Hand-over after the customer visit

The customer hires out inspection equipment to substation operators, a month or two at a time. They want a wheeled robot that patrols indoor switch rooms unattended, maps the room, stops at stored points and looks at the cabinets with a zoom camera and a thermal imager. They would take about 150 a year. It sits in the middle of the market: they pay for sturdiness and quick repair, not for looks.

What they need:
- Five hours on a charge at an average of 90 W.
- At most 600 mm wide, 750 mm long and 950 mm high in any camera position, and able to turn round in a 1.2 m aisle.
- At most 45 kg, carried by two people.
- Patrol at 0.6 m/s or more. A stop button must halt it within 250 mm and be reachable whichever way the camera faces. ISO 13850 applies, and no single fault may defeat the stop.
- Trench covers and sills stand up to 10 mm proud. Covers are sometimes left off, and it must not drive into the hole.
- The view runs from 25 degrees down to straight overhead, and all the way round without unwinding. It must return to a gauge within 0.1 degrees.
- Hirers' staff will lean on it: 150 N downward, anywhere on the camera unit.
- A dead robot must be pushable out of the aisle by hand.
- The depot swaps a battery in 15 minutes.
- Rooms are dry but dusty, 5 to 40 °C.

It must use their existing charging docks. These have three sprung contacts 138, 153 and 168 mm above the floor and give up to 4 A.

The maker is an ordinary small-series machine builder with its own assembly hall. Its regional suppliers cover castings, forgings, mouldings, extrusions, stampings, formed and printed plastics, machining, sheet metal, springs, coating and circuit boards.

The designer's answer:

## What the brief comes down to

I size for the full 45 kg, or 441 N. Each carrier lifts 221 N. A hand on the camera unit gives up to 150 N × 0.30 m = 45 N m about its tilt axis. Energy is 90 W × 5 h = 450 Wh; a 25.6 V, 25 Ah lithium iron phosphate pack holds 640 Wh.

| Choice | Taken | Rejected, and why |
|---|---|---|
| Running gear | two driven wheels, two castors | four driven wheels: two more 2.4 kg gearmotors, and tyres that scrub on every turn |
| Castor mounting | rocking beam | castors fixed to the floor: one raised castor takes load off a drive wheel |
| Head | carried above its tilt axis | balanced in a fork: no holding torque, but the tilt drive must sit in a fork leg |
| Head drives | 60:1 worm | 5:1 belt: 0.42 × 5 = 2.1 N m, less than the head needs, plus a brake |
| Large covers | vacuum forming | injection moulding: tools too dear for 150 a year |

## Three points on an uneven floor

The drive wheels are 240 mm in diameter on a 418 mm track. The castors swivel 350 mm behind, 230 mm apart, on a steel beam that rocks 3.3 degrees each way. That takes up 230 × tan 3.3° = 13 mm.

By my tally of the pieces, the centre of mass lies about 169 mm behind the axle. If both castors meet a 10 mm sill square from rest, the tyres need friction of about 0.6 in either direction. On a dusty floor that calls for a run-up.

Four floor sensors look outward. The front spots lie 183 mm ahead of the axle. The rear ones lie 531 mm behind it, 143 mm beyond the furthest point where a castor can touch the floor.

## Wheels that take the knocks

A wheel straight on the gearbox shaft would put every knock into the gearbox's own bearings. Instead, a 17 mm axle runs in two 6203 bearings and a keyed sleeve joins it to the reducer. At 5 g a wheel takes 620 N, 41 mm outside the outer bearing. The bearings are 14 mm apart, so the outer one sees 620 × 55/14 = 2.4 kN, about half its static rating. Axle bending is 620 × 41 / 482 mm³ = 53 MPa. A sideways knock of 450 N at the floor is harsher: with the wheel's resting load it puts about 4.3 kN on the outer bearing, just under its static rating of 4.75 kN, and about 120 MPa in the axle. The 450 N is assumed and the margin is under a tenth, so the real knock has to be measured; if it is harder, the bearings must sit further apart or be larger.

The spring brakes give 0.16 × 50 = 8 N m a wheel, or 133 N in all. From 0.75 m/s going forward, 45 kg stops in 95 mm. In reverse, braking takes load off the drive wheels: at a friction of 0.6 they slide at about 80 N, and a stop from 0.75 m/s would take about 160 mm, more than the 143 mm that the rear floor sensors give. So the controller must hold reverse to 0.4 m/s (a limit that isn't in the model yet), which stops in 45 × 0.4² / (2 × 80) = 0.045 m, or 45 mm. A latching lever frees each brake for pushing, and its switch keeps the robot from driving until the brake is armed again.

## A head that stays where it is put

| Axis | Needs | Has |
|---|---|---|
| Each wheel, castors on a 10 mm sill | 8.3 N m | 14 rated, 28 peak |
| Tilt | 4.2 kg × 9.81 × 0.08 m = 3.3 N m | 5 rated, 8 peak |
| Pan | friction and acceleration, under 1 N m | 4 rated, 8 peak |

Both head axes use the same bought worm set, stepper and ring encoder. The worm's 3.6 degree lead locks itself, so the head holds with the power off. The wheel is gripped between two plates that slip at 2 × 0.12 × 2100 N × 19.4 mm = 9.8 N m, which spares the teeth when someone leans on the head.

At the ends of tilt an 8 mm pin, 41 mm from the axis, takes at most 45 / 0.041 = 1.1 kN, or about 200 MPa in bending. The pan bearings, 21 mm apart, see 45 / 0.021 = 2.1 kN each against a static rating of about 8 kN.

Tilt runs from −30 to +85 degrees. At 85 the tail clears the deck by 9 mm, and straight overhead is still in both cameras' view, with the zoom set wide. A slip ring in the fixed pan shaft allows endless turning.

## Carrying it without loading the skin

The folded floor tub, four posts and an 8 mm deck plate form the frame. Hand-holds hang from the deck plate, level with the centre of mass along the robot and with their roofs about 30 mm above it, so the robot hangs upright. The shell carries only itself, its door and the fittings set into it.

## Pieces and how they are made

| Pieces | Material | Process and what it asks |
|---|---|---|
| Tub, trays, door, sled, face plate | aluminium 5052-H32 | laser, most then bent; one gauge per piece |
| Castor beam | steel S355 | laser, tapped, zinc plated |
| Axle beam, bearing blocks, worm housings, cradle | aluminium 6061-T6 | milled in few set-ups |
| Caps, bells, hubs, posts | aluminium 6061-T6 | turned; fits cut in one chucking where they must align |
| Axles, pan and tilt shafts | steel 42CrMo4 | turned, keyways milled |
| Rim halves | aluminium 5052-H32 | spun |
| Pan body halves | aluminium A356 | sand cast with 1.5 degree draft, seats milled |
| Shell, top cover, camera housing and lid | ABS, 3 mm | vacuum formed, openings routed |
| Grips, bezel, gear guards | PA12 | printed from powder |
| Collar halves | ASA | printed, painted |
| Contact block, strips | acetal, copper | milled; laser-cut |

Gearmotors, castors, tyres, lidar, cameras, computer, battery, driver, worm sets and bearings are bought.

## Power, stops and leads

Three copper strips sit at the dock's contact heights. Strips and charge socket each have a 5 A fuse and a diode, so neither is live from the other. A stop button stands at each rear corner, so the head never covers both. Each opens two relays in series; the controller reads the rail behind each and finds a welded one.

Motor leads rise through two grommets in the floor. The head's leads pass the slip ring, the head board, a slack loop and the hollow tilt shaft.

## Building and mending

Drives and castor beam go under the tub. Electronics, lidar, posts and deck follow, then the shell. The pan stage is built and its worm mesh set on the bench; the tilt mesh is set from outside. Battery, door and wheels go on last.

A doorway over the boards gives access to plugs and fuses. With the collar halves drawn aside, the whole head lifts off.

## Check against the brief

| Target | Verdict |
|---|---|
| 5 h at 90 W | met: 450 of 640 Wh |
| 600 × 750 × 950 mm | met: 537 × 668 × 829 at the worst head positions |
| Turn in 1.2 m | met: about 1.03 m with the head over the tail |
| 45 kg | met on paper: 33 kg specified, about 38 kg by tally; to be weighed |
| 0.6 m/s | met: 0.75 m/s going forward; reverse is to be held to 0.4 m/s |
| Stop in 250 mm | 95 mm of braking going forward, about 45 mm in reverse at 0.4 m/s, plus switching time; to be tested. Missed with one brake failed: the robot then swings round the braked wheel instead of stopping in line, so each wheel needs a second way of braking, say by shorting its motor's windings. The stopping distance with that fault and the relay and brake times have to be worked out, and patrol speed lowered if the stop takes more than 250 mm |
| Stop reach, single fault | two buttons, two relays; safety assessment to be done. ISO 13850 not yet met: the buttons need a yellow ground, and at 303 mm they stand below the advised 0.6 m, so they must be raised or the assessment must justify their height |
| 10 mm sills | rocking met, 13 mm; climbing to be tested on dusty floors, in reverse with a run-up of only 0.4 m/s |
| Open trenches | missed: a hole that fits between the sensors' spots can be overlooked, so before release more floor sensors must look down across nose and tail, and beside the castors, which swing sideways in a turn, close enough that no hole that can catch a wheel or castor slips between them. Their kind, number, places and leads have to be worked out: a slot little wider than a castor's 37 mm can catch it, and single spots that close would take about 13 across the 474 mm over the tyres. Where a spot does meet the hole, 88 mm are left for reaction going forward and 98 mm in reverse; to be tested |
| View | met: −30 degrees to overhead with the zoom set wide, endless pan |
| 0.1 degrees | 0.04 backlash plus 0.02 encoder step for the head alone; to be tested. The robot's own error in place and heading at a stored point comes on top and isn't shown: how the head corrects it, say from the camera image, has to be worked out |
| 150 N on the head | the clutch slips until the stop pin holds; pin and pan bearings bear it by the sums above; the plastic lid to be tested; missed where the lean also pulls sideways, which can tip the robot |
| Pushable when dead | two levers free the brakes; the push needed against the 50:1 gearing to be tested |
| Battery in 15 minutes | four tray and four door screws, on trestles; to be timed |
| Dust, 5 to 40 °C | foam at door and lid, but the bezel only laps and the body has open vents and a seam; to be tested. How warm the electronics and battery get inside the shell at 40 °C has to be worked out |
| Docks | heights and current met: strips at 138, 153 and 168 mm, 5 A fuse; the docks' voltage and contact order to be checked |
| Middle price | not costed |

Still open: a sideways pull of roughly 60 to 70 N at the top of the head can tip the robot. Forward, over the drive wheels, 38 × 9.81 × 0.169 / 0.83 = 76 N does it. With staff leaning on it that can't stay: before release it needs skids at all four corners, within the 600 mm width and clear of a 10 mm sill, that catch it as it tips. Their reach, height and mounts have to be worked out together with the extra floor sensors, which need a free view from the same corners, and with the room that the castors swing through. Even at the full width they hold less than 38 × 9.81 × 0.30 / 0.83 = 135 N sideways; how hard a lean they hold is to be tested. The model doesn't yet have these skids or the extra floor sensors. The body shadows the lidar to the rear, where ultrasonic sensors take over. The tub's cut edges are broken by hand.

design.py (build123d, millimetres) builds the pieces and their assembly, and ends with product, the parts list, where each made piece names the folder of its shop programs. Its other words: bodies: what moves as one, the first standing still; joins: how the copies of a body hold; joints: a tree, each at 0 in the pose drawn; stops: copies that meet at the end of a range; couples: gears, screws, belts and cables; rolls: how it runs on the floor; cables: drawn only; order: each copy with the way it comes from, and how far; show: about six seconds of the product at work; along: threaded on before the wire is fixed; yearly: how many are made in a year; spec: the ratings, loads, sizes and flows of such a product; drives: what moves each axis; tools: tool points with their payload; unit: two parts of one bought reducer or screw. Part 1 of 5:

FILE: design.py
"""Indoor substation inspection robot: two driven wheels, two castors, a lidar and a pan-tilt camera head."""

import functools
import math

from build123d import *


SIDES = (-1, 1)
X, Y, Z = Vector(1, 0, 0), Vector(0, 1, 0), Vector(0, 0, 1)
MIN = (Align.CENTER, Align.CENTER, Align.MIN)
MAX = (Align.CENTER, Align.CENTER, Align.MAX)
PITCH = {3: 0.5, 4: 0.7, 5: 0.8, 6: 1, 8: 1.25}  # ISO coarse threads
CLEAR = {3: 3.4, 4: 4.5, 5: 5.5, 6: 6.6, 8: 9}
COUNTERBORE = {4: (8, 4.5), 5: (9.5, 5.5), 6: (11, 6.5)}
CLINCH = {3: (4.2, 6.3, 1.5), 4: (5.4, 7.9, 2), 5: (6.4, 8.7, 2)}  # press nut: hole, body, height
STANDOFF_HOLE = {3: 4.2, 4: 7.1}
TAPPING_HOLE = 2.3  # pilot of a 2.9 thread-forming screw
INSERT = (4, 3)  # M3, set by heat: hole and length
WASHER = (12, 4.3, 1)  # M4, large
LIMITER, LIMITER_T = (6.5, 4.3, 11), 2  # barrel, bore and flange of the steel bush that carries an M4 screw's load through a plastic wall
LEAN = 1  # of the walls that look upright
SLIP = 0.02  # play of a slide fit, taken off the shaft
PRESS = 0.02  # grip on a bought dowel or bearing, taken off the hole
SEAT_GRIP = 0.01  # k6 on a ground seat under a bearing's turning ring
CIRCLIP = {17: (16.2, 1, 1.1, 2.3, 3.8)}  # DIN 471: groove, ring, slot, back, lug
KEYWAY = {4: (2.5, 1.8), 5: (3, 2.3)}  # DIN 6885: depth in shaft and hub


def tan(degrees):
    return math.tan(math.radians(degrees))


def polar(r, degrees):
    return r * math.cos(math.radians(degrees)), r * math.sin(math.radians(degrees))


def circle_of(d, count, start=0):
    return [polar(d / 2, start + 360 * k / count) for k in range(count)]


def mirrored(xs, ys):
    """A point at each x and y, left and right."""
    return [(side * x, y) for side in SIDES for x in xs for y in ys]


def square_of(wide, long, x=0, y=0):
    return [(x + u * wide / 2, y + v * long / 2) for u in SIDES for v in SIDES]


# ================================================================ axes: x across, y rearward, z up
AXLE_Z = 120  # wheel axis above the floor
WHEEL_X = 209  # half the track
CASTOR_X, CASTOR_Y = 115, 350  # swivel axes
PAN_Y = 215  # pan axis behind the wheel axis
TILT_X, TILT_Z = -8, 524  # tilt axis: a little behind the pan axis, and above the floor
PAN_POSE, TILT_POSE = -24, 30
TILT_RANGE = (-30, 85)  # at 85 the tail clears the deck by 9 at every pan angle, and both lenses have the zenith in view
TILT_OVERRUN = (3, 2)  # the stop pin ends the travel this far beyond each limit, before the tail can meet the deck or the lidar

# ================================================================ wheel drive; z is the distance from the centre plane
TYRE_D, TYRE_W, TREAD_COUNT, TREAD_DEEP = 240, 56, 20, 2
TYRE_GRIP = 1.6  # the tyre is stretched this much onto its rim
RIM_T, RIM_SEAT_R, RIM_LIP_R, RIM_DEEP = 2.5, 75, 82, 24
GEAR_FRAME, GEAR_PILOT, GEAR_SHAFT, GEAR_FACE = 60, 40, 14, 96  # 60-frame planetary reducer
GEAR_BOLTS, CAP_BOLTS = circle_of(52, 4, 45), circle_of(52, 4)
MOTOR_X, MOTOR_D, MOTOR_END, BRAKE_END, ENCODER_END = 34, 57, 108, 140, 160
WHEEL_BEARING = (17, 40, 12)  # 6203
LEVER_Y, LEVER_END, LEVER_D, LEVER_KNOB = 116, 138, 6, 12  # each brake's hand release, behind the wheel
RELEASE_SWITCH, RELEASE_SWITCH_Y = (10, 11, 10), 103.5  # the lever holds it closed only while the brake is armed
WHEEL_SEAL = (25, 35, 7)  # its land ends in the hub's shoulder: 150 mm2, or 100 MPa under 15 kN
BLOCK_IN, BLOCK_T, BLOCK_R, BLOCK_TOP = 146, 30, 32, 33
BLOCK_BOLTS = square_of(16, 50)  # along the axle and across it
FLANGE_D, FLANGE_T, SPIGOT, NECK_D, BELL_BORE, DRIVER_HOLE = 62, 8, 2, 42, 34, 6.5
BLOCK_OUT = BLOCK_IN + BLOCK_T
BELL_L = BLOCK_IN - GEAR_FACE
BEARING_AT = (BLOCK_IN + SPIGOT, BLOCK_OUT - SPIGOT - WHEEL_BEARING[2])
AXLE_SPACER = BEARING_AT[1] - BEARING_AT[0] - WHEEL_BEARING[2]
AXLE_IN, AXLE_STEP, HUB_IN, AXLE_OUT = 125, 145, 186, 215
AXLE_RELIEF, AXLE_TAP = 14, 28  # the thread begins deep in the axle, so that the hub's screw stretches over three diameters
AXLE_KEYS, GEAR_KEY = ((135, 16), (200, 20)), (113, 16)  # 5 x 5 keys: middle and length
COUPLING_D, COUPLING_IN, COUPLING_L = 28, 99.5, 45
HUB_D, HUB_FLANGE_D, HUB_FLANGE_T, HUB_L = 32, 76, 10, 29.5
HUB_WASHER_D, HUB_WASHER_T = 26, 4
HUB_FACE = WHEEL_X - RIM_T - HUB_IN
RIM_BOLTS = circle_of(60, 4, 45)
CASTOR_D, CASTOR_W, CASTOR_H, CASTOR_TRAIL = 125, 37, 150, 38
CASTOR_PLATE, CASTOR_HOLES = (100, 85, 3), (80, 60)

# ================================================================ chassis
FLOOR_Z, TUB_T = AXLE_Z + 45, 3  # underside of the tub
TUB_Z = FLOOR_Z + TUB_T
TUB_NOSE, TUB_TAIL, TUB_WALL_Y, TUB_WALL_H, TUB_TAIL_HALF, TUB_TAIL_H = -117, 440, (-109, 428), 42, 148, 26
TUB_BREAK = 0.3  # the tub hangs below the skirt, in reach of a hand: its outline and the battery well are broken on both faces
APRON_HALF, APRON_Z = 88, 132  # the lip that carries the contact block
AXLE_BEAM, AXLE_BEAM_WINDOW, AXLE_BEAM_WINDOW_Y = (2 * BLOCK_OUT, 70, FLOOR_Z - AXLE_Z - BLOCK_TOP), (230, 32), 6
# Both castors ride on a beam that rocks about the centre line, so the drive wheels keep their load when one castor stands up to 13 higher.
CASTOR_BEAM_T, CASTOR_BEAM_NECK, CASTOR_BEAM_BAR, CASTOR_BEAM_ROCK = 6, 40, (18, 98), 3.3  # a cross bar over each pair of castor screws; its ends stop on the tub
PIVOT_BLOCK, PIVOT_BOLTS, PIVOT_TAP, PIVOT_PIN, PIVOT_PIN_DEEP = (20, 102), [(0, -12), (0, 12)], 12, (10, 30), 19
PIVOT_BUSH, PIVOT_FLANGE, PIVOT_FLOAT = (10.05, 12, 9), (18, 1), 0.1  # bore as fitted, outside and length; flange; end float a side
PIVOT_Z = CASTOR_H - PIVOT_BLOCK[0] / 2
BOLSTER_HALF, BOLSTER_T, BOLSTER_END, BOLSTER_EYE, BOLSTER_BOLT_X, BOLSTER_TAP = 105, 10, 16, 12, (35, 95), 11  # two of these hold the pivot and spread its load across the tub
BOLSTER_Y = PIVOT_BLOCK[1] / 2 + PIVOT_FLOAT + PIVOT_FLANGE[1]  # from the beam's middle to their inner faces
BOLSTER_BOLTS = mirrored(BOLSTER_BOLT_X, [CASTOR_Y + side * (BOLSTER_Y + BOLSTER_T / 2) for side in SIDES])
AXLE_BEAM_BOLTS = mirrored((132,), (-20, 20)) + mirrored((38,), (-20,))
CASTOR_BOLTS = [p for side in SIDES for p in square_of(*CASTOR_HOLES[::-1], side * CASTOR_X, CASTOR_Y)]
BEAM_BLOCK_BOLTS = [(side * (BLOCK_IN + BLOCK_T / 2 + u), v) for side in SIDES for u, v in BLOCK_BOLTS]
GROMMETS, GROMMET_HOLE = mirrored((72,), (54,)), 20
GRIP_Y, GRIP_Z, GRIP, GRIP_WALL, GRIP_RISE = 165, 275, (96, 30), 3, 20  # a hand-hold in each flank, abreast of the centre of mass; its roof lies 30 above that, and rises inward
GRIP_BACK, GRIP_GAP, GRIP_FLANGE, GRIP_BOLTS = 137, 1, (114, 145, 50, 6), [(122, -17), (122, 17)]  # it hangs on the deck plate, clear of the shell; flange: from, to, width and thickness
GRIP_VENT, GRIP_VENT_Y = (22, 5), (13, 22, 31, 40)  # warm air leaves through its back wall, under its roof and away from the boards
GRIP_SPACER = (8, 5.3, 14, 2)  # barrel, bore, flange and its thickness
POST_D, POST_X, POST_TAP = 16, 128, 16
POSTS = mirrored((POST_X,), (GRIP_Y, 270))
PLATE_Z, PLATE_T, PLATE_SIZE, PLATE_HOLE = 326, 8, (276, 150), 40  # top of the deck plate
PLATE_WINDOW, PLATE_WINDOW_X = (28, 84), 86
POST_L = PLATE_Z - PLATE_T - TUB_Z
SHEET_T = 2  # trays and brackets
BATTERY, BATTERY_Y, BATTERY_Z = (232, 116, 122), 223, 135  # hangs through the floor, and drops out on its tray with four screws
BATTERY_PLAY, BATTERY_LIP, BATTERY_FLANGE = 1, (110, FLOOR_Z - 1), (140, 40)  # half length and top of the lips; reach and half width of the flanges
BATTERY_BOLTS, BATTERY_WELL = mirrored((130,), (BATTERY_Y - 32, BATTERY_Y + 32)), (BATTERY[0] + 3, BATTERY[1] + 3, 4)
BATTERY_TOP, BATTERY_SOCKETS = BATTERY_Z + BATTERY[2], mirrored((50,), (46,))  # power and CAN
STRAP_W, STRAP_T, STRAP_HALF, PAD, PAD_FITTED = 40, 3, 139, (200, 30, 6), 4
STRAP_BOLTS, STRAP_NUT_HOLE = mirrored((131,), (BATTERY_Y,)), 10
TRAY_Y, TRAY_HALF, TRAY_FOOT, TRAY_Z = (288, 404), 118, 136, 230
TRAY_WINDOW = (346, 84, 199, 34)  # in each leg: middle and length along y, middle and height
TRAY_BOLTS, TRAY_NOTCH = mirrored((128,), (312, 380)), (392, 8)  # the feet end short of the rear floor sensors: from this y, and so high
DRIVER, DRIVER_Y, DRIVER_BOLTS = (160, 56, 34), 118, mirrored((87,), (118,))
COMPUTER, COMPUTER_Y, COMPUTER_BOLTS = (130, 80, 45), 352, mirrored((72,), (325, 362))
BOARD_T, BOARD_R, BOARD_HOLE, BOARD_RISE = 1.6, 3, 3.2, 6
POWER_BOARD, POWER_AT, POWER_HOLES = (140, 104), (-43, 346), square_of(130, 94)  # both boards lie under the service door
CONTROL_BOARD, CONTROL_AT, CONTROL_HOLES = (78, 96), (71, 350), square_of(68, 86)
ROUTER, ROUTER_AT, ROUTER_BOLTS = (56, 50, 26), (0, 282), mirrored((34,), (0,))  # hangs under the deck plate, its sockets toward the door
BOARD_Z = TRAY_Z + BOARD_RISE
IMU, IMU_Y, IMU_BOLTS = (36, 30, 16), -68, mirrored((24,), (-68,))
EYE, EYE_BOLTS, EYE_LENS, EYE_ANGLE, EYE_HOLE = (22, 24, 14), mirrored((17,), (0,)), (0, -7, 2), 37, (14, -9)
EYE_STATIONS = [(129, -87, 45), (130, 414, 150)]  # x, y, and how far each is turned outward from straight ahead
EYES = [Pos(side * x, y, TUB_Z) * Rot(0, 0, side * turn) for x, y, turn in EYE_STATIONS for side in SIDES]
MOUNT_Y, MOUNT_HALF, MOUNT_FOOT = (-102, -6), 62, 88  # the lidar's bracket
MOUNT_BOLTS = mirrored((77,), (-88, -20))

# ================================================================ shell
SHELL_WALL, SHELL_R, SHELL_DRAFT = 3, 9, 2
SHELL_HALF, NOSE_Y, RIM_Z = 174, -140, 173
TAIL_Y = 455
BELT_Z, LEDGE_Z, SHOULDER_Z, SEAM_Z, DECK_Z = 251, 264, 306, 331, 354
NOSE_BEVEL, SIDE_BEVEL = 22, 12  # run of the bevel round the ledge
CREASE = 1.5  # the upper body stands in from the skirt
BROW_FOOT, BROW_TOP = (159, 35), (107, 110)  # corner of the sloped front, on the ledge and on the deck
DECK_HALF, DECK_CORNER = 131, 55
BACK_FOOT_Y, BACK_TOP_Y = 385, 320
SEAM_GAP = 1
HATCH, HATCH_R = (244, 176), 36  # opening under the top cover
SKIRT_BOLT_Y, SKIRT_BOLT_Z, SKIRT_STANDOFF = (-101, 165, 390), 196, 10  # clear of the tyres
TUB_INSET = SHELL_WALL + LIMITER_T + SKIRT_STANDOFF  # of the inside of the tub's walls
CLIP_Y, CLIP_Z, CLIP, CLIP_ROOM = (55, 140), 190, (16, 20, 1.5), (15, 7)  # cable clips on the tub's walls
SHELL_CLIP_Y, SHELL_CLIP_Z = (-40, 80, 260), 228  # the nose sensors' lead stays with the shell
COVER_BOLTS, COVER_POST = mirrored((74,), (-50, 50)), DECK_Z - SHELL_WALL - LIMITER_T - PLATE_Z  # from the pan axis, through collar and cover
COVER_HOLE = (134, 134, 10)  # passes the pedestal, so that the whole head lifts off once the collar's halves are drawn aside
LIDAR_Y, LIDAR_D, LIDAR_H, LIDAR_HOLE = -55, 103, 72, 105
LIDAR_Z, LIDAR_PINS, LIDAR_LEAD = LEDGE_Z - SHELL_WALL, mirrored((44.45,), (0,)), 30
LIDAR_PIN_L, LIDAR_PIN_SHANK = 8, TUB_T + 0.5  # a round dowel places the lidar, and a diamond pin clocks it
DIAMOND_D, DIAMOND_LAND, DIAMOND_FLANK = 3.96, 1.2, 30  # the diamond pin's head: with the dowel's play it takes up +-0.16 between the two holes
DIAMOND_SHANK_D, DIAMOND_HEAD = 3, 5.7  # it is pressed home to its shoulder, and the floor of the lidar's hole keeps it captive
LIDAR_PAD_R, LIDAR_PAD_FLANK = 66, 50  # the ledge runs round the lidar, out into the nose's bevel
SONAR_X, SONAR_Z, SONAR_D = 82, 220, 20
FLANK_SONAR = (350, 226)  # watches the tail's swing
SNIFFER_HOLES, SNIFFER_AT = [(-149, 233), (-126, 233), (-141, 212)], (-136, 222)
STOPS, STOP_HOLE = mirrored((134,), (412,)), 22.3  # one at each rear corner, so that the head never covers both
PANEL_Z, SWITCH_X, LAMP_X, SOCKET_X = 220, 0, 46, -46  # in the tail
PANEL_HOLES, SWITCH_HOLES = {SWITCH_X: 10, LAMP_X: 16.2, SOCKET_X: 16.2}, square_of(36, 36)
ANTENNA_AT, ANTENNA_OUT, ANTENNA_L = (106, 238), 13, 134  # on the tail, outside the head's sweep
DOOR_HALF, DOOR_UP, DOOR_END = 108, 77, 436  # the service door runs up the rear slope and out along the ledge
DOOR_OPENING, DOOR_OPENING_Y, DOOR_R = (178, 82), 387, 12  # seen from above; it is 98 clear across the corner
DOOR_BOLT_X, DOOR_BOLT_UP, DOOR_BOLT_Y = 99, 56, 420
DOOR_TAPE, DOOR_TAPE_EDGE = (4, 1.5), 0.5  # foam round the opening, which the door squeezes by a third
RIVET_NUT = (6, 9, 1, 8.7, 4.5)  # M4, as set: hole, head, its thickness, depth, thread
SPEAKER_X, SPEAKER_Z, SPEAKER_HOLES = -132, 222, [(0, 0), *circle_of(20, 6)]
COLLAR_HALF, COLLAR_FLAT, COLLAR_LEAN, COLLAR_TOP, COLLAR_HOLE, COLLAR_GAP = 96, 62, 10, 388, 100, 0.6
COLLAR_WELL, COLLAR_WELL_WALL = 11.6, 2  # the screws sit at the foot of wells
CONTACT_HALF, CONTACT_CHIN, CONTACT_Z, CONTACT_KNEE, CONTACT_Y, CONTACT_T = 87, 79, (126, 180), 146, -153, 12
CONTACT_EAR, CONTACT_STEP_Z = 72, 171
CONTACT_BOLTS, CONTACT_SINK = mirrored((79.5,), (153,)), (7.5, 6.5)
STRIP, STRIP_Z, STRIP_SUNK, STRIP_BOLT_X = (142, 8, 5), (168, 153, 138), 1, 45
STRIP_SPACER = 5  # under each terminal, so that no plastic lies in the live joint

# ================================================================ worm drive of both head axes
# Worm and wheel are bought as a matched set: a ground worm, and a throated wheel that it touches along a line (about 150 MPa at 5 N m).
MODULE, TEETH, WORM_PITCH_D = 1, 60, 16
LEAD_ANGLE = math.degrees(math.asin(MODULE / WORM_PITCH_D))
WORM_LEAD = math.pi * MODULE / math.cos(math.radians(LEAD_ANGLE))
WORM_D, WORM_ROOT_D = WORM_PITCH_D + 2 * MODULE, WORM_PITCH_D - 2.5 * MODULE
WORM_GROOVE = WORM_LEAD / 2 - 2.5 * MODULE * tan(20)  # width at the root
WORM_THREAD, WORM_NECK_D, WORM_SHOULDER, WORM_SET_Z, WORM_SOCKET = 11, 13.2, 20, -15, 23.5
WORM_BEARING = (10, 22, 6)  # 6900
GEAR_D, GEAR_W, GEAR_BORE, GEAR_EDGE = 63, 12, 25, 1
GEAR_R = MODULE * TEETH / 2 / math.cos(math.radians(LEAD_ANGLE))
WORM_CENTRES = round(GEAR_R + WORM_PITCH_D / 2, 2)  # the mesh screw sets it to 0.02 of backlash, or 0.04 degrees
CASE_X, CASE_Y, CASE_BASE, CASE_TOP = (-27.5, 34), (25.5, 59.5), 29, 21.5
CASE_NOSE, CASE_WINDOW, CASE_WINDOW_Y = (25.5, 23), (39, 14, 3), 31  # where the far end steps out round its thread; the wheel's way in
CASE_BOLTS, CASE_GRIP, CASE_TAP, MESH_X = [(-20, 52), (28, 52)], 6.5, 9, -22  # the housing swings about its second screw to set the mesh
# The pan mesh is set on the bench, before the pedestal goes on: a set screw in the floor's edge pushes a pin in the housing's foot, and the housing's screws are then tightened from below.
MESH_PIN_AT, MESH_PIN_HOLE, MESH_SCREW_DOWN, MESH_SCREW_L = (-10, 45), (5, 7), 3.5, 10
PRELOAD_D, PRELOAD_PITCH, PRELOAD_THREAD, PRELOAD_KEY = 24, 1, 6, 8  # the ring that takes the end float out of the worm's bearings
STEPPER, STEPPER_L, STEPPER_SHAFT, STEPPER_BOLTS = 42.3, 40, (5, 24, 4.5), square_of(31, 31)  # NEMA 17
MOUNT_HOLE, MOUNT_WALL, MOUNT_GAP, MOUNT_L, MOUNT_ACCESS = 6, 2, 2.5, 6, 9.5  # the motor rides on its shaft, and two rubber grommets only take its torque
GUARD_R, GUARD_WALL, GUARD_GAP = 33.7, 1.5, 0.5  # closes the wheel in with its synthetic worm gear grease
GUARD_EAR, GUARD_EAR_T, GUARD_BOLTS = ((16, 25), 18), 2.5, square_of(42, 29)
CLUTCH_D, CLUTCH_T, CLUTCH_TAB, CLUTCH_GROOVE = 50, 3, (4.8, 1.8), (5, 2)  # two plates grip the wheel, and slip at 10 N m: 2 x 0.12 x 2100 N x 19.4 mm
DISC, DISC_FITTED = (50, 25.4, 1.5, 3.1), 2.25  # DIN 2093: outside, bore, thickness and free height; 2100 N as fitted
CLUTCH_NUT, CLUTCH_THREAD, CLUTCH_NECK = (25, 38, 32, 7), (9.5, 19.5), 22.6  # KM5 on M25 x 1.5, from the wheel's middle
CLUTCH_SEAT = GEAR_W / 2 + CLUTCH_T  # the shaft's shoulder
RING_D, RING_W, RING_H, RING_BORE = 41, 10, 18, 20  # magnetic ring
READER, READER_GAP = (28, 35, 10), 0.3
READER_BOLTS = [(42, y) for y in (-14, 14)]

# ================================================================ pan stage
PEDESTAL, PEDESTAL_R, PEDESTAL_T, PEDESTAL_BORE, PEDESTAL_BAY = 130, 8, 12, 46, (40, 85)  # a bay in each side: its radius, and how far out its centre lies
PEDESTAL_BOLTS = square_of(112, 112)  # with the head tilted up, panning brings each in front of the body, under a straight driver
PEDESTAL_DOWELS, MAST_BOLTS, SLIP_BOLTS = [(-40, -40), (40, 40)], circle_of(58, 4), circle_of(35, 3, 15)
PEDESTAL_SLOT, PEDESTAL_SLOT_ANGLE = 1, 45  # the second dowel stands in a slot, this much longer than wide, that points at the first: it only clocks the pedestal
MAST_Z, MAST_FLANGE_D, MAST_FLANGE_T = PLATE_Z + PEDESTAL_T - SPIGOT, 70, 10  # the fixed pan shaft
SLIP_D, SLIP_L, SLIP_FLANGE, SLIP_ROTOR = 22, 26, (44.5, 2.4), (8, 9)
PAN_BEARING, PAN_SEAL, PAN_BEARING_Z = (30, 55, 13), (35, 47, 7), (360, 381)  # 6006
PAN_TOP = PAN_BEARING_Z[1] + PAN_BEARING[2]
PAN_SPACER = PAN_BEARING_Z[1] - PAN_BEARING_Z[0] - PAN_BEARING[2]
PAN_HUB_Z, PAN_HUB_D, PAN_HUB_FLANGE, PAN_HUB_BOLTS = 352, 66, 96, circle_of(81, 4)
BASE_Z, BASE_T, BASE_X, BASE_HALF, BASE_HOLE = 390, 12, (-56, 56), 59, 50  # the pan body's floor
BASE_TOP = BASE_Z + BASE_T
BASE_BOLT_X, BASE_BOLT_Z, BASE_FRONT_Y = (-42, 44), BASE_Z + 6.5, (-38, -12)
BASE_LAND, BASE_SEAL_Z, BASE_SEAL_X, BASE_SEAL_SQUEEZE = (BASE_TOP - 7.5, 7.5), (393, 401), (-50, 52), 1.2  # lands close the floor's sides, and foam its ends
PAN_GEAR_Z, READER_POST = BASE_TOP + CASE_BASE, 50
PAN_RING_Z = BASE_TOP + READER_POST
PAN_READER_BOLTS = [(y, -x) for x, y in READER_BOLTS]
MAST_BORE = 12
HEAD_BOARD, HEAD_BOARD_Z, HEAD_HOLES = (92, 88), 470, square_of(82, 78)
FAN, FAN_AT, FAN_RISE, FAN_HOLES = 40, (-18, 12), 8, [(-16, -16), (16, 16)]
BOARD_PLATE_HALF, BOARD_PLATE_Z = 48, (391, 516)
LEAD_PLATE, LEAD_PLATE_T, LEAD_PLATE_RISE = ((-20, 20), (-48, 7)), 1.5, 18  # stands on the pan encoder's reader, and anchors the slip ring's and the cameras' leads
LEAD_PLATE_Z = PAN_RING_Z + READER[2] + LEAD_PLATE_RISE
CORD_BUSH, CORD_BUSH_HEAD, CORD_BUSH_TAIL = (8, 7.3, 4), (11, 4.8), 7.2  # strain relief bush on the pan axis: hole, its flats, and the lead
CAMERA_LEAD, P_CLIP_W, P_CLIP_WALL, P_CLIP_REACH, P_CLIP_SCREW = 4.5, 8, 1.1, 9, (6, -29)
P_CLIP_RISE = CAMERA_LEAD / 2 + P_CLIP_WALL

# ================================================================ pan body: x forward, y along the tilt axis
BODY_HALF, BODY_R, BODY_EDGE = 67, 80, 12  # half width, crown radius, edge radius
BODY_KNEE_Z, BODY_FOOT_REAR, BODY_FOOT_FRONT = 422, -66, 68
BODY_WALL, BODY_DRAFT = 5, 1.5
TILT_BEARING, TILT_SEAL, TILT_BEARING_Y = (20, 42, 12), (25, 35, 7), 46.5  # 6004
TILT_SHIM = 0.5  # chosen last, before the near half closes, to set the shaft's end float
TILT_BEARING_END = TILT_BEARING_Y + TILT_BEARING[2]
BOSS_R, BOSS_Y, LUG_R, LUG_CIRCLE = 26, 46, 6.5, 71
LUG_BOLTS = [(TILT_X + x, TILT_Z + z) for x, z in (polar(LUG_CIRCLE, 22), polar(LUG_CIRCLE, 95), (-LUG_CIRCLE, -52))]
LUG_DOWELS = [(TILT_X + x, TILT_Z + z) for x, z in (polar(LUG_CIRCLE + 1, 58), (-LUG_CIRCLE - 1, -22))]
LUG_SEAT, DOWEL = 14, (4, 12)
FIXTURE_HOLES = [(36, 557), (30, 458)]  # M6 in each side wall: they clamp the casting on the mill, and are plugged
DRAIN_Y, DRAIN_Z = 40, 412  # a plugged M6 hole low in the near half's front
DOWEL_HOLE = {1: (DOWEL[0] - PRESS, DOWEL[1] / 2), -1: (DOWEL[0] + SLIP, DOWEL[1] / 2 + 1)}  # in the far and the near half
TILT_GEAR_Y, TILT_RING_Y = BOSS_Y - CASE_BASE, TILT_BEARING_Y - RING_H  # all that has a lead sits in the far half
TILT_READER_Y = TILT_RING_Y + RING_W
TILT_CASE_BOLTS = [(TILT_X - y, TILT_Z + x) for x, y in CASE_BOLTS]
TILT_READER_BOLTS = [(TILT_X + y, TILT_Z + x) for x, y in READER_BOLTS]
STOP_PIN, STOP_PIN_DEEP, STOP_PIN_R, STOP_PIN_ANGLE, STOP_BOSS, STOP_SLOT, STOP_SLOT_DEEP = (8, 24), 15, 41, 144, (10, 47.5), 9, 8
STOP_PIN_AT = (TILT_X + polar(STOP_PIN_R, STOP_PIN_ANGLE)[0], TILT_Z + polar(STOP_PIN_R, STOP_PIN_ANGLE)[1])
SPINDLE_END, SPINDLE_BORE, SPINDLE_SLOT = 88, 11, (-21, 24, 8)  # the tilt shaft; its cable slot: middle, length, width
GUIDE_LEAD, GUIDE_BEND, GUIDE_CLIP = 15, 14, 20  # the cameras' lead leaves the slot here, turns on this radius, and is clamped this far on
GUIDE_SADDLE, GUIDE_SCREW, GUIDE_HORN, GUIDE_CHANNEL, GUIDE_PLAY = ((7, 16), 8, (7, 43)), 38.5, (11, 25, (10, 29)), (13, 5.5), 0.3
GUIDE_SEAT = 2 * GUIDE_BEND - P_CLIP_RISE

# ================================================================ head: x along the line of sight, z up from the tilt axis
ARM_Y, ARM_T, ARM_COVER_T = 69, 12, 2
ARM_TAIL_Z, ARM_TAIL_R, ARM_KNEE, ARM_REAR, ARM_FRONT = -92, 28, (-34, -28), -98, 38
ARM_BOLTS, ARM_COVER_BOLTS, ARM_COVER_HOLE = [(-62, 95), (24, 95)], [(-14, 30), (-18, -57), (-10, -107)], 34
ARM_WINDOWS = [[(-66, 82), (24, 82), (21, 52), (-52, 52)], [(-9, -28), (18, -28), (18, -96), (-9, -96)]]
ARM_KEY = (ARM_Y + ARM_T / 2 - 0.5, 10)  # 4 x 4
CAM_HALF, CAM_FLOOR_Z, CAM_WALL, CAM_R = 62, 102, 3, 8
CAM_HEEL_X, CAM_TAIL, CAM_NECK = -166, (-197, 215), (87, 249)  # rear face: bottom and top; top edge at the bezel
CAM_SEAM, CAM_LEAN = ((-140, 189), (85, 211)), 13  # the lid's seam; its sides lean in
CAM_SCOOP, CAM_SCOOP_Y = ((-100, 143), (50, 108)), 38  # recess for the cable gland
CAM_PANEL, CAM_PANEL_AT, CAM_PANEL_DEEP = (56, 16), (68, 166), 0.9  # a shallow oblong in each side, behind the bezel
GLAND_AT, GLAND_HOLE_D = (-49, 120), 12.4
LID_BOLT, BEZEL_BOLT = (-151, 175), (112, 204)
BEZEL_PROUD, BEZEL_CHIN_X, BEZEL_BROW = 1, 150, (161, 256)
BEZEL_WALL, TONGUE_END, FIT_GAP = 2.5, 119, 0.5  # the tongue ends square to the seam
CAM_BLEND, SCOOP_DRAFT = 1.5, 3  # radius of the forming tool at the recess and the tongue, and the recess's draft
CAM_SCATTER = 0.1  # the formed wall's free side may stand this much proud under the gland and the lid's screws
LID_GAP, LID_TAPE = 1, (2, 1.5)  # foam tape in the seam keeps dust out; the bezel only laps, as the robot works indoors
LID_HOOK, LID_HOOK_SEAT = (12, 50, 4), 20  # reach under the bezel, width and thickness; length of its glued seat
LID_TAB = (7, 29, 16, 4)  # below and above its screw, width and thickness
FACE_X, FACE_T = 142, 3
FACE_WALL, WINDOW_CUP = 3, 7
WINDOWS, WINDOW_T, WINDOW_LIP, WINDOW_RING = {"glass": (142, 54), "germanium": (205, 42)}, 3, 3.5, 2  # height and diameter
FACE_BOLTS, MIC_AT, MIC_D = [(y, z) for y in (-42, 42) for z in (145, 215)], (42, 120), 12
CRADLE_X, CRADLE_T = (-95, 36), 14
CRADLE_BOLTS = [(x, y) for x in (-62, 18) for y in (-12, 12)]
CRADLE_WINDOW, CRADLE_WINDOWS = (84, 26), [(-28, y) for y in (-37, 37)]
BUFFER, BUFFERS = (20, 14), [(-85, y) for y in (-35, 35)]  # they meet the pan body midway between the upper limit and its stop
SLED_Z, SLED_X, SLED_Y, SLED_TOP, SLED_LOW = 108, (-75, 128), 25, 228, 192
SLED_SPACER = (8, 5.3, 14)  # barrel, bore and flange: it carries the cameras through the housing's floor, metal on metal
ZOOM, ZOOM_X, THERMAL, THERMAL_X = (82, 50, 60), 82, (48, 50, 44), 72
CODER, CODER_AT = (52, 16, 60), (-24, 155)
SLED_BOLTS = [(ZOOM_X + u, WINDOWS["glass"][0] + v) for u, v in ((-28, -14), (28, 14))] + [(THERMAL_X + u, WINDOWS["germanium"][0] + v) for u, v in ((-15, -12), (15, 12))] + [(CODER_AT[0] + u, CODER_AT[1] + v) for u, v in ((-18, -22), (18, 22))]
ELBOW_Y, ELBOW_ANGLE, ELBOW_L = 104, 35, 20
SHAFT_SOCKET = (17, 3, 8)  # flange, its thickness and the thread for the elbow; it passes the bearing and the arm


# ================================================================ modelling aids
def slab(x, y, z):
    """A box between two limits on each axis."""
    (x0, x1), (y0, y1), (z0, z1) = sorted(x), sorted(y), sorted(z)
    return Solid.make_box(x1 - x0, y1 - y0, z1 - z0, Plane((x0, y0, z0)))


def rod(d, start, way, length):
    return Solid.make_cylinder(d / 2, length, Plane(start, z_dir=way))


def at(point, way=Z, x=None):
    """A place whose z axis points along `way`."""
    return Location(Plane(Vector(point), x_dir=x, z_dir=way))


def on(points, z, way=Z):
    return [at((x, y, z), way) for x, y in points]


def on_side(points, y, side):
    """Places for (x, z) points on the face at y, which looks toward side."""
    return [at((x, y, z), Y * side) for x, z in points]


def broken(points):
    """Corners (u, v) or (u, v, chamfer) of a closed outline, with the chamfers cut."""
    out = []
    for before, (u, v, *size), after in zip([points[-1], *points], points, [*points[1:], points[0]]):
        for near in (before, after) if size else ():
            run = math.dist(near[:2], (u, v))
            out.append((u + (near[0] - u) * size[0] / run, v + (near[1] - v) * size[0] / run))
        out += [] if size else [(u, v)]
    return out


def contour(outside, inside=None):
    """Half section (r, z) of a turned piece from its outside and its bore, both as (diameter, z[, chamfer]) by rising z."""
    inside = inside or [(0, outside[0][1]), (0, outside[-1][1])]
    return broken([(d / 2, *rest) for d, *rest in (*outside, *inside[::-1])])


def bush(outer, inner, length, edge=0.3):
    return contour(*([(d, z, edge) if edge else (d, z) for z in (0, length)] for d in (outer, inner)))


class Turned(BasePartObject):
    """A half section revolved about z."""

    def __init__(self, section, mode=Mode.ADD):
        face = Face(Wire.make_polygon([(r, 0, z) for r, z in section]))
        super().__init__(Solid.revolve(face, 360, Axis.Z), mode=mode)


def tap_drill(d, depth):
    """Diameter and depth of the hole under a blind thread."""
    return round(d - PITCH[d], 1), depth + 3 * PITCH[d]


class TappedHole(Turned):
    """A blind thread, drawn at its major diameter, with the drilled hole below it."""

    def __init__(self, d, depth):
        core, deep = tap_drill(d, depth)
        super().__init__([(0, 0), (d / 2, 0), (d / 2, -depth), (core / 2, -depth), (core / 2, -deep), (0, -deep - core / 2 * tan(20))], Mode.SUBTRACT)


class Bore(Turned):
    """A plain hole of a given depth below the current place."""

    def __init__(self, d, depth):
        super().__init__([(0, 0), (d / 2, 0), (d / 2, -depth), (0, -depth)], Mode.SUBTRACT)


class Keyseat(BasePartObject):
    """The round-ended seat of a parallel key along z, on the +x side of a shaft."""

    def __init__(self, shaft, width, middle, length, deep=None):
        place = Plane((shaft / 2 - (deep or KEYWAY[width][0]), 0, middle), x_dir=Z, z_dir=X)
        ends = [place * Solid.make_cylinder(width / 2, shaft, Plane((side * (length - width) / 2, 0, 0))) for side in SIDES]
        super().__init__((place * slab((-(length - width) / 2, (length - width) / 2), (-width / 2, width / 2), (0, shaft))).fuse(*ends), mode=Mode.SUBTRACT)


def keyway(bore, width):
    """What the broach takes out of a hub, on its +x side."""
    return slab((0, bore / 2 + KEYWAY[width][1]), (-width / 2, width / 2), (-99, 99))


def folded(plane, points, thickness, start, end):
    """Sheet bent along the middle line `points` in `plane`, with an inside radius of one thickness."""
    with BuildPart() as sheet:
        with BuildSketch(plane.offset(start)):
            with BuildLine():
                FilletPolyline(*points, radius=1.5 * thickness)
            trace(line_width=thickness)
        extrude(amount=end - start, dir=plane.z_dir)
    return sheet.part


ACROSS = Plane((0, 0, 0), x_dir=(-1, 0, 0), z_dir=(0, 1, 0))  # sections across the robot, run along +y


def hat(half, foot, low, top, thickness, y):
    """A bridge with outward feet: outer half width, end of the feet, underside and top."""
    leg, base, crown = half - thickness / 2, low + thickness / 2, top - thickness / 2
    return folded(ACROSS, [(-foot, base), (-leg, base), (-leg, crown), (leg, crown), (leg, base), (foot, base)], thickness, *y)


def facet(a, b, c):
    """The plane through three points."""
    return Vector(a), (Vector(b) - Vector(a)).cross(Vector(c) - Vector(a)).normalized()


def ramp(a, b, along):
    """The plane through two points that runs along an axis."""
    return facet(a, b, Vector(a) + Vector(along))


def level(z):
    return Vector(0, 0, z), Z


def paired(planes, across):
    """Each plane with its mirror image."""
    return planes + [tuple(v - across * (2 * v.dot(across)) for v in plane) for plane in planes]


def faceted(planes, middle, radius, inset=0):
    """The solid round `middle` that the planes bound, with rounded edges; `inset` gives the room inside a wall."""
    core = Solid.make_box(1400, 1400, 1400, Plane(Vector(middle) - Vector(700, 700, 700)))
    for point, normal in planes:
        out = normal if normal.dot(point - Vector(middle)) > 0 else -normal
        core = core.split(Plane(point - out * radius, z_dir=out), Keep.BOTTOM)
    return core.offset_3d(None, radius - inset, kind=Kind.ARC)


def above(z):
    return slab((-500, 500), (-500, 700), (z, 900))


# ================================================================ wheel drive
def rim_line(out=0):
    """The rim's inner face as (r, z), or the face `out` beyond it, from the hub to the lip."""
    t, seat, bend = RIM_T, RIM_SEAT_R - RIM_T, 4
    knee = [(seat - bend + r, t + bend + z) for r, z in (polar(bend + out, a) for a in (-90, -45, 0))]
    flare = [(RIM_SEAT_R + bend + r, RIM_DEEP - 8 + z) for r, z in (polar(bend + t - out, a) for a in (180, 150, 120))]
    lip = Vector(flare[-1]) + Vector(polar((RIM_LIP_R - RIM_SEAT_R - 0.75) / math.cos(math.radians(30)), 30))
    return [(HUB_D / 2 + 0.1, t - out), *knee, *flare, (lip.X, lip.Y)]


def rim_face(points):
    """The edges along a rim line."""
    a, b, c, d, e, f, g, h = points
    return [Edge.make_line(a, b), Edge.make_three_point_arc(b, c, d), Edge.make_line(d, e), Edge.make_three_point_arc(e, f, g), Edge.make_line(g, h)]


def make_rim_half():
    inner, outer = rim_line(), rim_line(RIM_T)
    with BuildPart() as rim:
        with BuildSketch(Plane.XZ):
            with BuildLine():
                add(rim_face(inner) + rim_face(outer))
                Line(inner[0], outer[0])
                Line(inner[-1], outer[-1])
            make_face()
        revolve(axis=Axis.Z)
        with Locations(*on(RIM_BOLTS, RIM_T)):
            Bore(CLEAR[6], RIM_T)
    return rim.part


def tyre_body():
    r, w, bead = TYRE_D / 2, TYRE_W / 2, [(u - TYRE_GRIP, v) for u, v in rim_line(RIM_T)[4:]]
    with BuildPart() as body:
        with BuildSketch(Plane.XZ):
            with BuildLine():
                crown = [(r - w + u, v) for u, v in (polar(w, a) for a in (-90, 0, 90))]
                ThreePointArc(*crown)
                for side, shoulder in zip(SIDES, crown[::2]):
                    seat, mid, flare, lip = [(u, side * v) for u, v in bead]
                    Line((seat[0], 0), seat)
                    ThreePointArc(seat, mid, flare)
                    Polyline(flare, lip, (lip[0] + 2 + TYRE_GRIP, shoulder[1]), shoulder)
            make_face()
        revolve(axis=Axis.Z)
    return body.part


def make_tyre():
    crown = TYRE_D / 2 - TYRE_W / 2
    with BuildPart() as tyre:
        add(tyre_body())
        for hand in SIDES:  # two sets of slanted grooves leave diamonds
            with BuildPart(mode=Mode.PRIVATE) as groove:
                with BuildSketch(Plane((0, 0, 0), x_dir=X, z_dir=(0, 1, hand)).offset(-1)):
                    with BuildLine():
                        ThreePointArc((crown + 9, -35), (TYRE_D / 2 - TREAD_DEEP, 0), (crown + 9, 35))
                        Polyline((crown + 9, 35), (TYRE_D, 35), (TYRE_D, -35), (crown + 9, -35))
                    make_face()
                extrude(amount=2, dir=(0, 1, hand))
            with PolarLocations(0, TREAD_COUNT, 90 / TREAD_COUNT):
                add(groove.part, mode=Mode.SUBTRACT)
    return tyre.part


HUB = contour([(HUB_D, 0, 0.5), (HUB_D, HUB_FACE - HUB_FLANGE_T), (HUB_FLANGE_D, HUB_FACE - HUB_FLANGE_T, 0.5), (HUB_FLANGE_D, HUB_FACE, 0.5), (HUB_D, HUB_FACE), (HUB_D, HUB_L, 1)], [(WHEEL_BEARING[0], 0, 0.5), (WHEEL_BEARING[0], HUB_L, 0.5)])


def make_hub():
    with BuildPart() as hub:
        Turned(HUB)
        add(keyway(WHEEL_BEARING[0], 5), mode=Mode.SUBTRACT)
        with Locations(*on(RIM_BOLTS, HUB_FACE)):
            Bore(6, HUB_FLANGE_T)
    return hub.part


HUB_WASHER = contour([(HUB_WASHER_D, 0), (HUB_WASHER_D, HUB_WASHER_T, 0.8)], [(CLEAR[6], 0), (CLEAR[6], HUB_WASHER_T)])


def make_hub_washer():
    with BuildPart() as washer:
        Turned(HUB_WASHER)
    return washer.part


def clip_groove(d, start, end, seat):
    """Outline points of the groove for a circlip of size d, between two stations of a seat."""
    return [(seat, start), (CIRCLIP[d][0], start), (CIRCLIP[d][0], end), (seat, end)]


AXLE_CLIP, AXLE_SEAT = (BEARING_AT[0] - CIRCLIP[17][2], BEARING_AT[0]), WHEEL_BEARING[0] + SEAT_GRIP
AXLE = contour([(GEAR_SHAFT - SLIP, AXLE_IN, 0.8), (GEAR_SHAFT - SLIP, AXLE_STEP), (AXLE_SEAT, AXLE_STEP, 0.4), *clip_groove(17, *AXLE_CLIP, AXLE_SEAT), (AXLE_SEAT, BLOCK_OUT - SPIGOT), (WHEEL_SEAL[0], BLOCK_OUT - SPIGOT, 0.8), (WHEEL_SEAL[0], HUB_IN, 1), (17 - SLIP, HUB_IN), (17 - SLIP, AXLE_OUT, 0.8)])


def make_axle():
    with BuildPart() as axle:
        Turned(AXLE)
        for shaft, key in zip((GEAR_SHAFT, WHEEL_BEARING[0]), AXLE_KEYS):
            Keyseat(shaft, 5, *key)
        with Locations((0, 0, AXLE_OUT)):
            TappedHole(6, AXLE_TAP)
            Bore(CLEAR[6], AXLE_RELIEF)
    return axle.part


AXLE_RING = bush(22, WHEEL_BEARING[0] + 0.1, AXLE_SPACER, 0)
COUPLING = bush(COUPLING_D, GEAR_SHAFT, COUPLING_L, 0.6)


def make_axle_spacer():
    with BuildPart() as spacer:
        Turned(AXLE_RING)
    return spacer.part


def make_coupling():
    with BuildPart() as sleeve:
        Turned(COUPLING)
        add(keyway(GEAR_SHAFT, 5), mode=Mode.SUBTRACT)
    return sleeve.part


def make_bearing_block():
    """The axle runs along z, and +x is up."""
    with BuildPart() as block:
        with BuildSketch():
            Circle(BLOCK_R)
            Rectangle(BLOCK_TOP, 2 * BLOCK_R, align=(Align.MIN, Align.CENTER))
        extrude(amount=BLOCK_T)
        with Locations((0, 0, BLOCK_T)):
            Bore(WHEEL_BEARING[1], BLOCK_T)
        chamfer(block.edges().filter_by(GeomType.CIRCLE).filter_by(lambda e: e.radius < BLOCK_R - 1), 0.5)
        with Locations(*on(CAP_BOLTS, BLOCK_T)):
            Bore(CLEAR[4], BLOCK_T)
        with Locations(*[at((BLOCK_TOP, v, BLOCK_T / 2 + u), X) for u, v in BLOCK_BOLTS]):
            TappedHole(6, 12)
    return block.part


CAP = contour([(WHEEL_BEARING[1] - SLIP, -SPIGOT, 0.4), (WHEEL_BEARING[1] - SLIP, 0), (FLANGE_D, 0, 0.5), (FLANGE_D, FLANGE_T, 0.8)], [(WHEEL_SEAL[1], -SPIGOT, 0.3), (WHEEL_SEAL[1], FLANGE_T, 0.6)])
BELL = contour(
    [(FLANGE_D, 0, 0.5), (FLANGE_D, FLANGE_T), (NECK_D, FLANGE_T), (NECK_D, BELL_L - FLANGE_T), (FLANGE_D, BELL_L - FLANGE_T), (FLANGE_D, BELL_L, 0.5), (WHEEL_BEARING[1] - SLIP, BELL_L), (WHEEL_BEARING[1] - SLIP, BELL_L + SPIGOT, 0.4)],
    [(GEAR_PILOT, 0, 0.5), (GEAR_PILOT, 4), (BELL_BORE, 4), (BELL_BORE, BELL_L + SPIGOT, 0.4)],
)


def make_bearing_cap():
    with BuildPart() as cap:
        Turned(CAP)
        with Locations(*on(CAP_BOLTS, FLANGE_T)):
            Bore(CLEAR[4], FLANGE_T)
    return cap.part


def make_motor_bell():
    with BuildPart() as bell:
        Turned(BELL)
        with Locations(*on(GEAR_BOLTS, FLANGE_T)):
            Bore(CLEAR[5], FLANGE_T)
        with Locations(*on(GEAR_BOLTS, BELL_L)):  # the key reaches the reducer's screws through these
            Bore(DRIVER_HOLE, FLANGE_T)
        with Locations(*on(CAP_BOLTS, BELL_L)):
            Bore(4, FLANGE_T)
    return bell.part


def make_reducer():
    """Right-angle planetary reducer; its output points along +z and its motor along +y."""
    with BuildPart() as case:
        with Locations((0, 0, MOTOR_X)):
            Box(GEAR_FRAME, GEAR_FRAME, GEAR_FRAME)
        chamfer(case.edges().filter_by(Axis.Y), 4)
        add(rod(GEAR_FRAME - 0.5, (0, 0, MOTOR_X + GEAR_FRAME / 2), Z, GEAR_FACE - MOTOR_X - GEAR_FRAME / 2))
        add(rod(GEAR_PILOT - SLIP, (0, 0, GEAR_FACE), Z, 3))
        with Locations((0, 0, GEAR_FACE + 3)):
            Bore(GEAR_SHAFT + 0.1, 23)
        with Locations(*on(GEAR_BOLTS, GEAR_FACE)):
            Bore(5, 10)
    return case.part


def make_reducer_shaft():
    with BuildPart() as shaft:
        Turned(contour([(GEAR_SHAFT - SLIP, GEAR_FACE - 19.9), (GEAR_SHAFT - SLIP, AXLE_IN - 1, 0.6)]))
        Keyseat(GEAR_SHAFT, 5, *GEAR_KEY)
    return shaft.part


def motor_stage(d, start, end):
    with BuildPart() as stage:
        with Locations(at((0, start, MOTOR_X), Y)):
            Turned(contour([(d, 0), (d, end - start, 1.5)]))
    return stage.part


def make_wheel_motor():
    return motor_stage(MOTOR_D, GEAR_FRAME / 2, MOTOR_END)


def make_wheel_brake():
    return motor_stage(MOTOR_D - 3, MOTOR_END, BRAKE_END)


def make_brake_lever():
    """Pulled rearward, it lifts the armature and latches past centre."""
    start = MOTOR_X + (MOTOR_D - 3) / 2
    with BuildPart() as lever:
        with Locations((0, LEVER_Y, 0)):
            Turned(contour([(2 * LEVER_D, start), (2 * LEVER_D, start + 4, 1), (LEVER_D, start + 4), (LEVER_D, LEVER_END - 24), (LEVER_KNOB, LEVER_END - 24, 2), (LEVER_KNOB, LEVER_END, 2)]))
    return lever.part


RELEASE_SWITCH_OUT = MOTOR_X + MOTOR_D / 2 + RELEASE_SWITCH[2]


def make_brake_switch():
    wide, long, high = RELEASE_SWITCH
    end = RELEASE_SWITCH_Y + long / 2
    with BuildPart() as switch:
        add(slab((-wide / 2, wide / 2), (end - long, end), (MOTOR_X, RELEASE_SWITCH_OUT)))
        add(rod(MOTOR_D, (0, 0, MOTOR_X), Y, MOTOR_END + long), mode=Mode.SUBTRACT)
        add(rod(3, (0, end, RELEASE_SWITCH_OUT - high / 3), Y, LEVER_Y - LEVER_D / 2 - end))  # plunger
    return switch.part


def make_wheel_encoder():
    return motor_stage(MOTOR_D - 9, BRAKE_END, ENCODER_END)


CASTOR_RACE, CASTOR_RACE_H, CASTOR_HUB, CASTOR_PIN, CASTOR_SHEET = 64, 11, 44, 10, 3
CASTOR_AXLE = (-CASTOR_TRAIL, 0, CASTOR_D / 2 - CASTOR_H)


def make_castor_plate():
    t = CASTOR_PLATE[2]
    floor = t + CASTOR_RACE_H + CASTOR_SHEET
    with BuildPart() as plate:
        with BuildSketch():
            RectangleRounded(*CASTOR_PLATE[:2], 7.5)
            with GridLocations(*CASTOR_HOLES, 2, 2):
                Circle(CLEAR[8] / 2, mode=Mode.SUBTRACT)
        extrude(amount=-t)
        Turned([(0, -t), (23, -t), (29, -t - 5), (6, -t - 5), (6, -floor - 0.2), (9, -floor - 0.2), (6, -floor - 3.2), (0, -floor - 3.2)])  # upper race and king pin
    return plate.part

def make_castor_fork():
    top, outside = -CASTOR_PLATE[2] - CASTOR_RACE_H, CASTOR_HUB + 2 * CASTOR_SHEET
    with BuildPart() as fork:
        with BuildSketch(Plane.YZ):
            with Locations((0, top - CASTOR_H)):
                RectangleRounded(outside, 2 * CASTOR_H, 7.5)
                RectangleRounded(CASTOR_HUB, 2 * (CASTOR_H - CASTOR_SHEET), 4.5, mode=Mode.SUBTRACT)
        extrude(amount=CASTOR_D, both=True)
        with BuildSketch(Plane.XZ) as leg:
            Polygon((-CASTOR_RACE / 2, top + 1), (-CASTOR_TRAIL - 15, CASTOR_AXLE[2] - 14), (-CASTOR_TRAIL + 8, CASTOR_AXLE[2] - 14), (CASTOR_RACE / 2, top - 11), (CASTOR_RACE / 2, top + 1), align=None)
            fillet(leg.vertices().group_by(Axis.Y)[0], 10)
        extrude(amount=CASTOR_D, both=True, mode=Mode.INTERSECT)
        Turned([(0, top), (CASTOR_RACE / 2, top), (29, top + 5.9), (0, top + 5.9)])  # lower race
        with Locations((0, 0, 0)):
            Bore(12.2, 25)
        with Locations(at(CASTOR_AXLE, Y)):
            Cylinder(CASTOR_PIN / 2, outside + 16)
        for side in SIDES:  # bolt head and nut
            with BuildSketch(Plane(Vector(CASTOR_AXLE) + Y * side * outside / 2, X, Y * side)):
                RegularPolygon(8, 6, major_radius=False)
            extrude(amount=6.5)
    return fork.part


def make_castor_wheel():
    half, r = CASTOR_W / 2, CASTOR_D / 2
    side = [(CASTOR_PIN / 2 + 0.1, CASTOR_HUB / 2 - 0.2), (11, CASTOR_HUB / 2 - 0.2), (11, 7), (r - 21, 7), (r - 21, half - 1), (r - 15, half - 1), (r - 15, half), (r, half)]
    with BuildPart() as wheel:
        with Locations(at(CASTOR_AXLE, Y)):
            Turned([(u, -v) for u, v in side] + side[::-1])
        fillet(wheel.edges().filter_by(GeomType.CIRCLE).filter_by(lambda e: e.radius > r - 1), 6)
    return wheel.part


# ================================================================ chassis
def skirt_in(z):
    return (z - RIM_Z) * tan(SHELL_DRAFT)


def skirt(point, out, inset=0):
    """The place on the skirt's outer face, or `inset` behind it, that looks toward `out`; point is (x or y, z)."""
    along, z = point
    wall = {(1, 0): (SHELL_HALF, along), (-1, 0): (-SHELL_HALF, along), (0, -1): (along, NOSE_Y), (0, 1): (along, TAIL_Y)}[round(out.X), round(out.Y)]
    normal = (out + Z * tan(SHELL_DRAFT)).normalized()
    return at(Vector(*wall, z) - out * skirt_in(z) - normal * inset, normal, Z.cross(out))


def skirt_bolts(side, inset=0):
    return [skirt((y, SKIRT_BOLT_Z), X * side, inset) for y in SKIRT_BOLT_Y]


def on_beam(point):
    """Whether a point of the floor lies over the axle beam, which then holds its thread."""
    return abs(point[1]) < AXLE_BEAM[1] / 2


def in_plan(frames, points):
    """Where these points of each frame lie on the floor."""
    return [tuple((frame * Pos(*point)).position)[:2] for frame in frames for point in points]


EYE_NUTS = in_plan(EYES, EYE_BOLTS)
FLOOR_BOLTS = {4: STRAP_BOLTS + TRAY_BOLTS + DRIVER_BOLTS + COMPUTER_BOLTS + IMU_BOLTS + EYE_NUTS, 5: MOUNT_BOLTS}
FLOOR_NUTS = {d: [p for p in points if not on_beam(p)] for d, points in FLOOR_BOLTS.items()}
AXLE_BEAM_TAPS = [p for p in FLOOR_BOLTS[5] if on_beam(p)]
APRON_NUTS = on_side(CONTACT_BOLTS, TUB_NOSE + TUB_T, 1)


def make_tub(brushed=True):
    mid, wall = FLOOR_Z + TUB_T / 2, skirt_bolts(1, TUB_INSET - TUB_T / 2)[0].position
    foot, top = [(wall.X - (z - wall.Z) * tan(SHELL_DRAFT), z) for z in (mid, FLOOR_Z + TUB_WALL_H)]
    with BuildPart() as tub:
        add(folded(ACROSS, [(-top[0], top[1]), (-foot[0], mid), foot, top], TUB_T, *TUB_WALL_Y))
        add(folded(Plane.YZ, [(TUB_NOSE + TUB_T / 2, APRON_Z), (TUB_NOSE + TUB_T / 2, mid), (0, mid)], TUB_T, -APRON_HALF, APRON_HALF))
        add(folded(Plane.YZ, [(CASTOR_Y, mid), (TUB_TAIL - TUB_T / 2, mid), (TUB_TAIL - TUB_T / 2, FLOOR_Z + TUB_TAIL_H)], TUB_T, -TUB_TAIL_HALF, TUB_TAIL_HALF))
        with BuildSketch(Plane((0, BATTERY_Y, TUB_Z))):
            RectangleRounded(*BATTERY_WELL)
        extrude(amount=-TUB_T, mode=Mode.SUBTRACT)
        if brushed:
            across = lambda edge: abs(edge.length - TUB_T) < 0.01
            chamfer([edge for face in tub.faces() if any(map(across, face.edges())) for edge in face.edges() if not across(edge)], TUB_BREAK)
        holes = [(CLEAR[6], AXLE_BEAM_BOLTS + POSTS), (GROMMET_HOLE, GROMMETS), (CLEAR[5], AXLE_BEAM_TAPS + BOLSTER_BOLTS), (EYE_HOLE[0], in_plan(EYES, [(0, EYE_HOLE[1])])), (CLINCH[5][0], BATTERY_BOLTS), *((CLINCH[d][0], points) for d, points in FLOOR_NUTS.items())]
        for d, points in holes:
            with Locations(*on(points, TUB_Z)):
                Bore(d, TUB_T)
        with Locations(*APRON_NUTS):
            Bore(CLINCH[4][0], TUB_T)
        with Locations(*skirt_bolts(-1, SHELL_WALL), *skirt_bolts(1, SHELL_WALL)):
            Bore(STANDOFF_HOLE[4], TUB_INSET)
    return tub.part


def make_axle_beam():
    thick = AXLE_BEAM[2]
    with BuildPart() as beam:
        Box(*AXLE_BEAM, align=MAX)
        with BuildSketch():
            with Locations((0, AXLE_BEAM_WINDOW_Y)):
                SlotOverall(*AXLE_BEAM_WINDOW)
        extrude(amount=-thick, mode=Mode.SUBTRACT)
        with Locations(*BEAM_BLOCK_BOLTS):
            Bore(CLEAR[6], thick)
            Bore(*COUNTERBORE[6])
        for d, points in ((6, AXLE_BEAM_BOLTS), (5, AXLE_BEAM_TAPS)):
            with Locations(*points):
                Bore(d, thick)
    return beam.part


CASTOR_BEAM_THREADS = [(x, y - CASTOR_Y) for x, y in CASTOR_BOLTS]


def make_castor_beam():
    bars = sorted({x for x, _ in CASTOR_BOLTS})
    with BuildPart() as beam:
        with BuildSketch() as outline:
            Rectangle(2 * bars[-1], CASTOR_BEAM_NECK)
            with Locations(*[(x, 0) for x in bars]):
                Rectangle(*CASTOR_BEAM_BAR)
            fillet(outline.vertices(), 5)
            for d, points in ((8, CASTOR_BEAM_THREADS), (CLEAR[6], PIVOT_BOLTS)):
                with Locations(*points):
                    Circle(d / 2, mode=Mode.SUBTRACT)
        extrude(amount=CASTOR_BEAM_T)
    return beam.part


PIVOT_ENDS = [at((0, side * PIVOT_BLOCK[1] / 2, 0), Y * side) for side in SIDES]


def make_pivot_block():
    """The origin lies on the pivot, under the beam's middle."""
    side, long = PIVOT_BLOCK
    with BuildPart() as block:
        Box(side, long, side)
        with Locations(*PIVOT_ENDS):
            Bore(PIVOT_PIN[0] - PRESS, PIVOT_PIN_DEEP + 2)
        with Locations(*on(PIVOT_BOLTS, side / 2)):
            TappedHole(6, PIVOT_TAP)
    return block.part


BOLSTER_TOP, BOLSTER_SEAT = FLOOR_Z - PIVOT_Z, PIVOT_BUSH[1] - PRESS
BOLSTER_TAPS = [at((x, BOLSTER_TOP, BOLSTER_T / 2), Y) for x, _ in mirrored(BOLSTER_BOLT_X, (0,))]


def make_bolster():
    """Lies on its inner face: the pivot runs along z, and y is up."""
    half, top, end, eye = BOLSTER_HALF, BOLSTER_TOP, BOLSTER_TOP - BOLSTER_END, BOLSTER_EYE
    with BuildPart() as bolster:
        with BuildSketch() as outline:
            Polygon((-half, top), (-half, end), (-4 * eye, end - 3), (-eye, -eye), (eye, -eye), (4 * eye, end - 3), (half, end), (half, top), align=None)
            fillet(outline.vertices().filter_by(lambda v: abs(v.X) < half - 1), 12)
        extrude(amount=BOLSTER_T)
        Turned([(0, 0), (BOLSTER_SEAT / 2 + 1, 0), (BOLSTER_SEAT / 2, 1), (BOLSTER_SEAT / 2, BOLSTER_T), (0, BOLSTER_T)], Mode.SUBTRACT)
        with Locations(*BOLSTER_TAPS):
            TappedHole(5, BOLSTER_TAP)
    return bolster.part


def flank(inset):
    """The upper body's right side, or the plane `inset` behind it."""
    return Plane((SHELL_HALF - CREASE - inset, 0, RIM_Z), z_dir=(1, 0, tan(SHELL_DRAFT)))
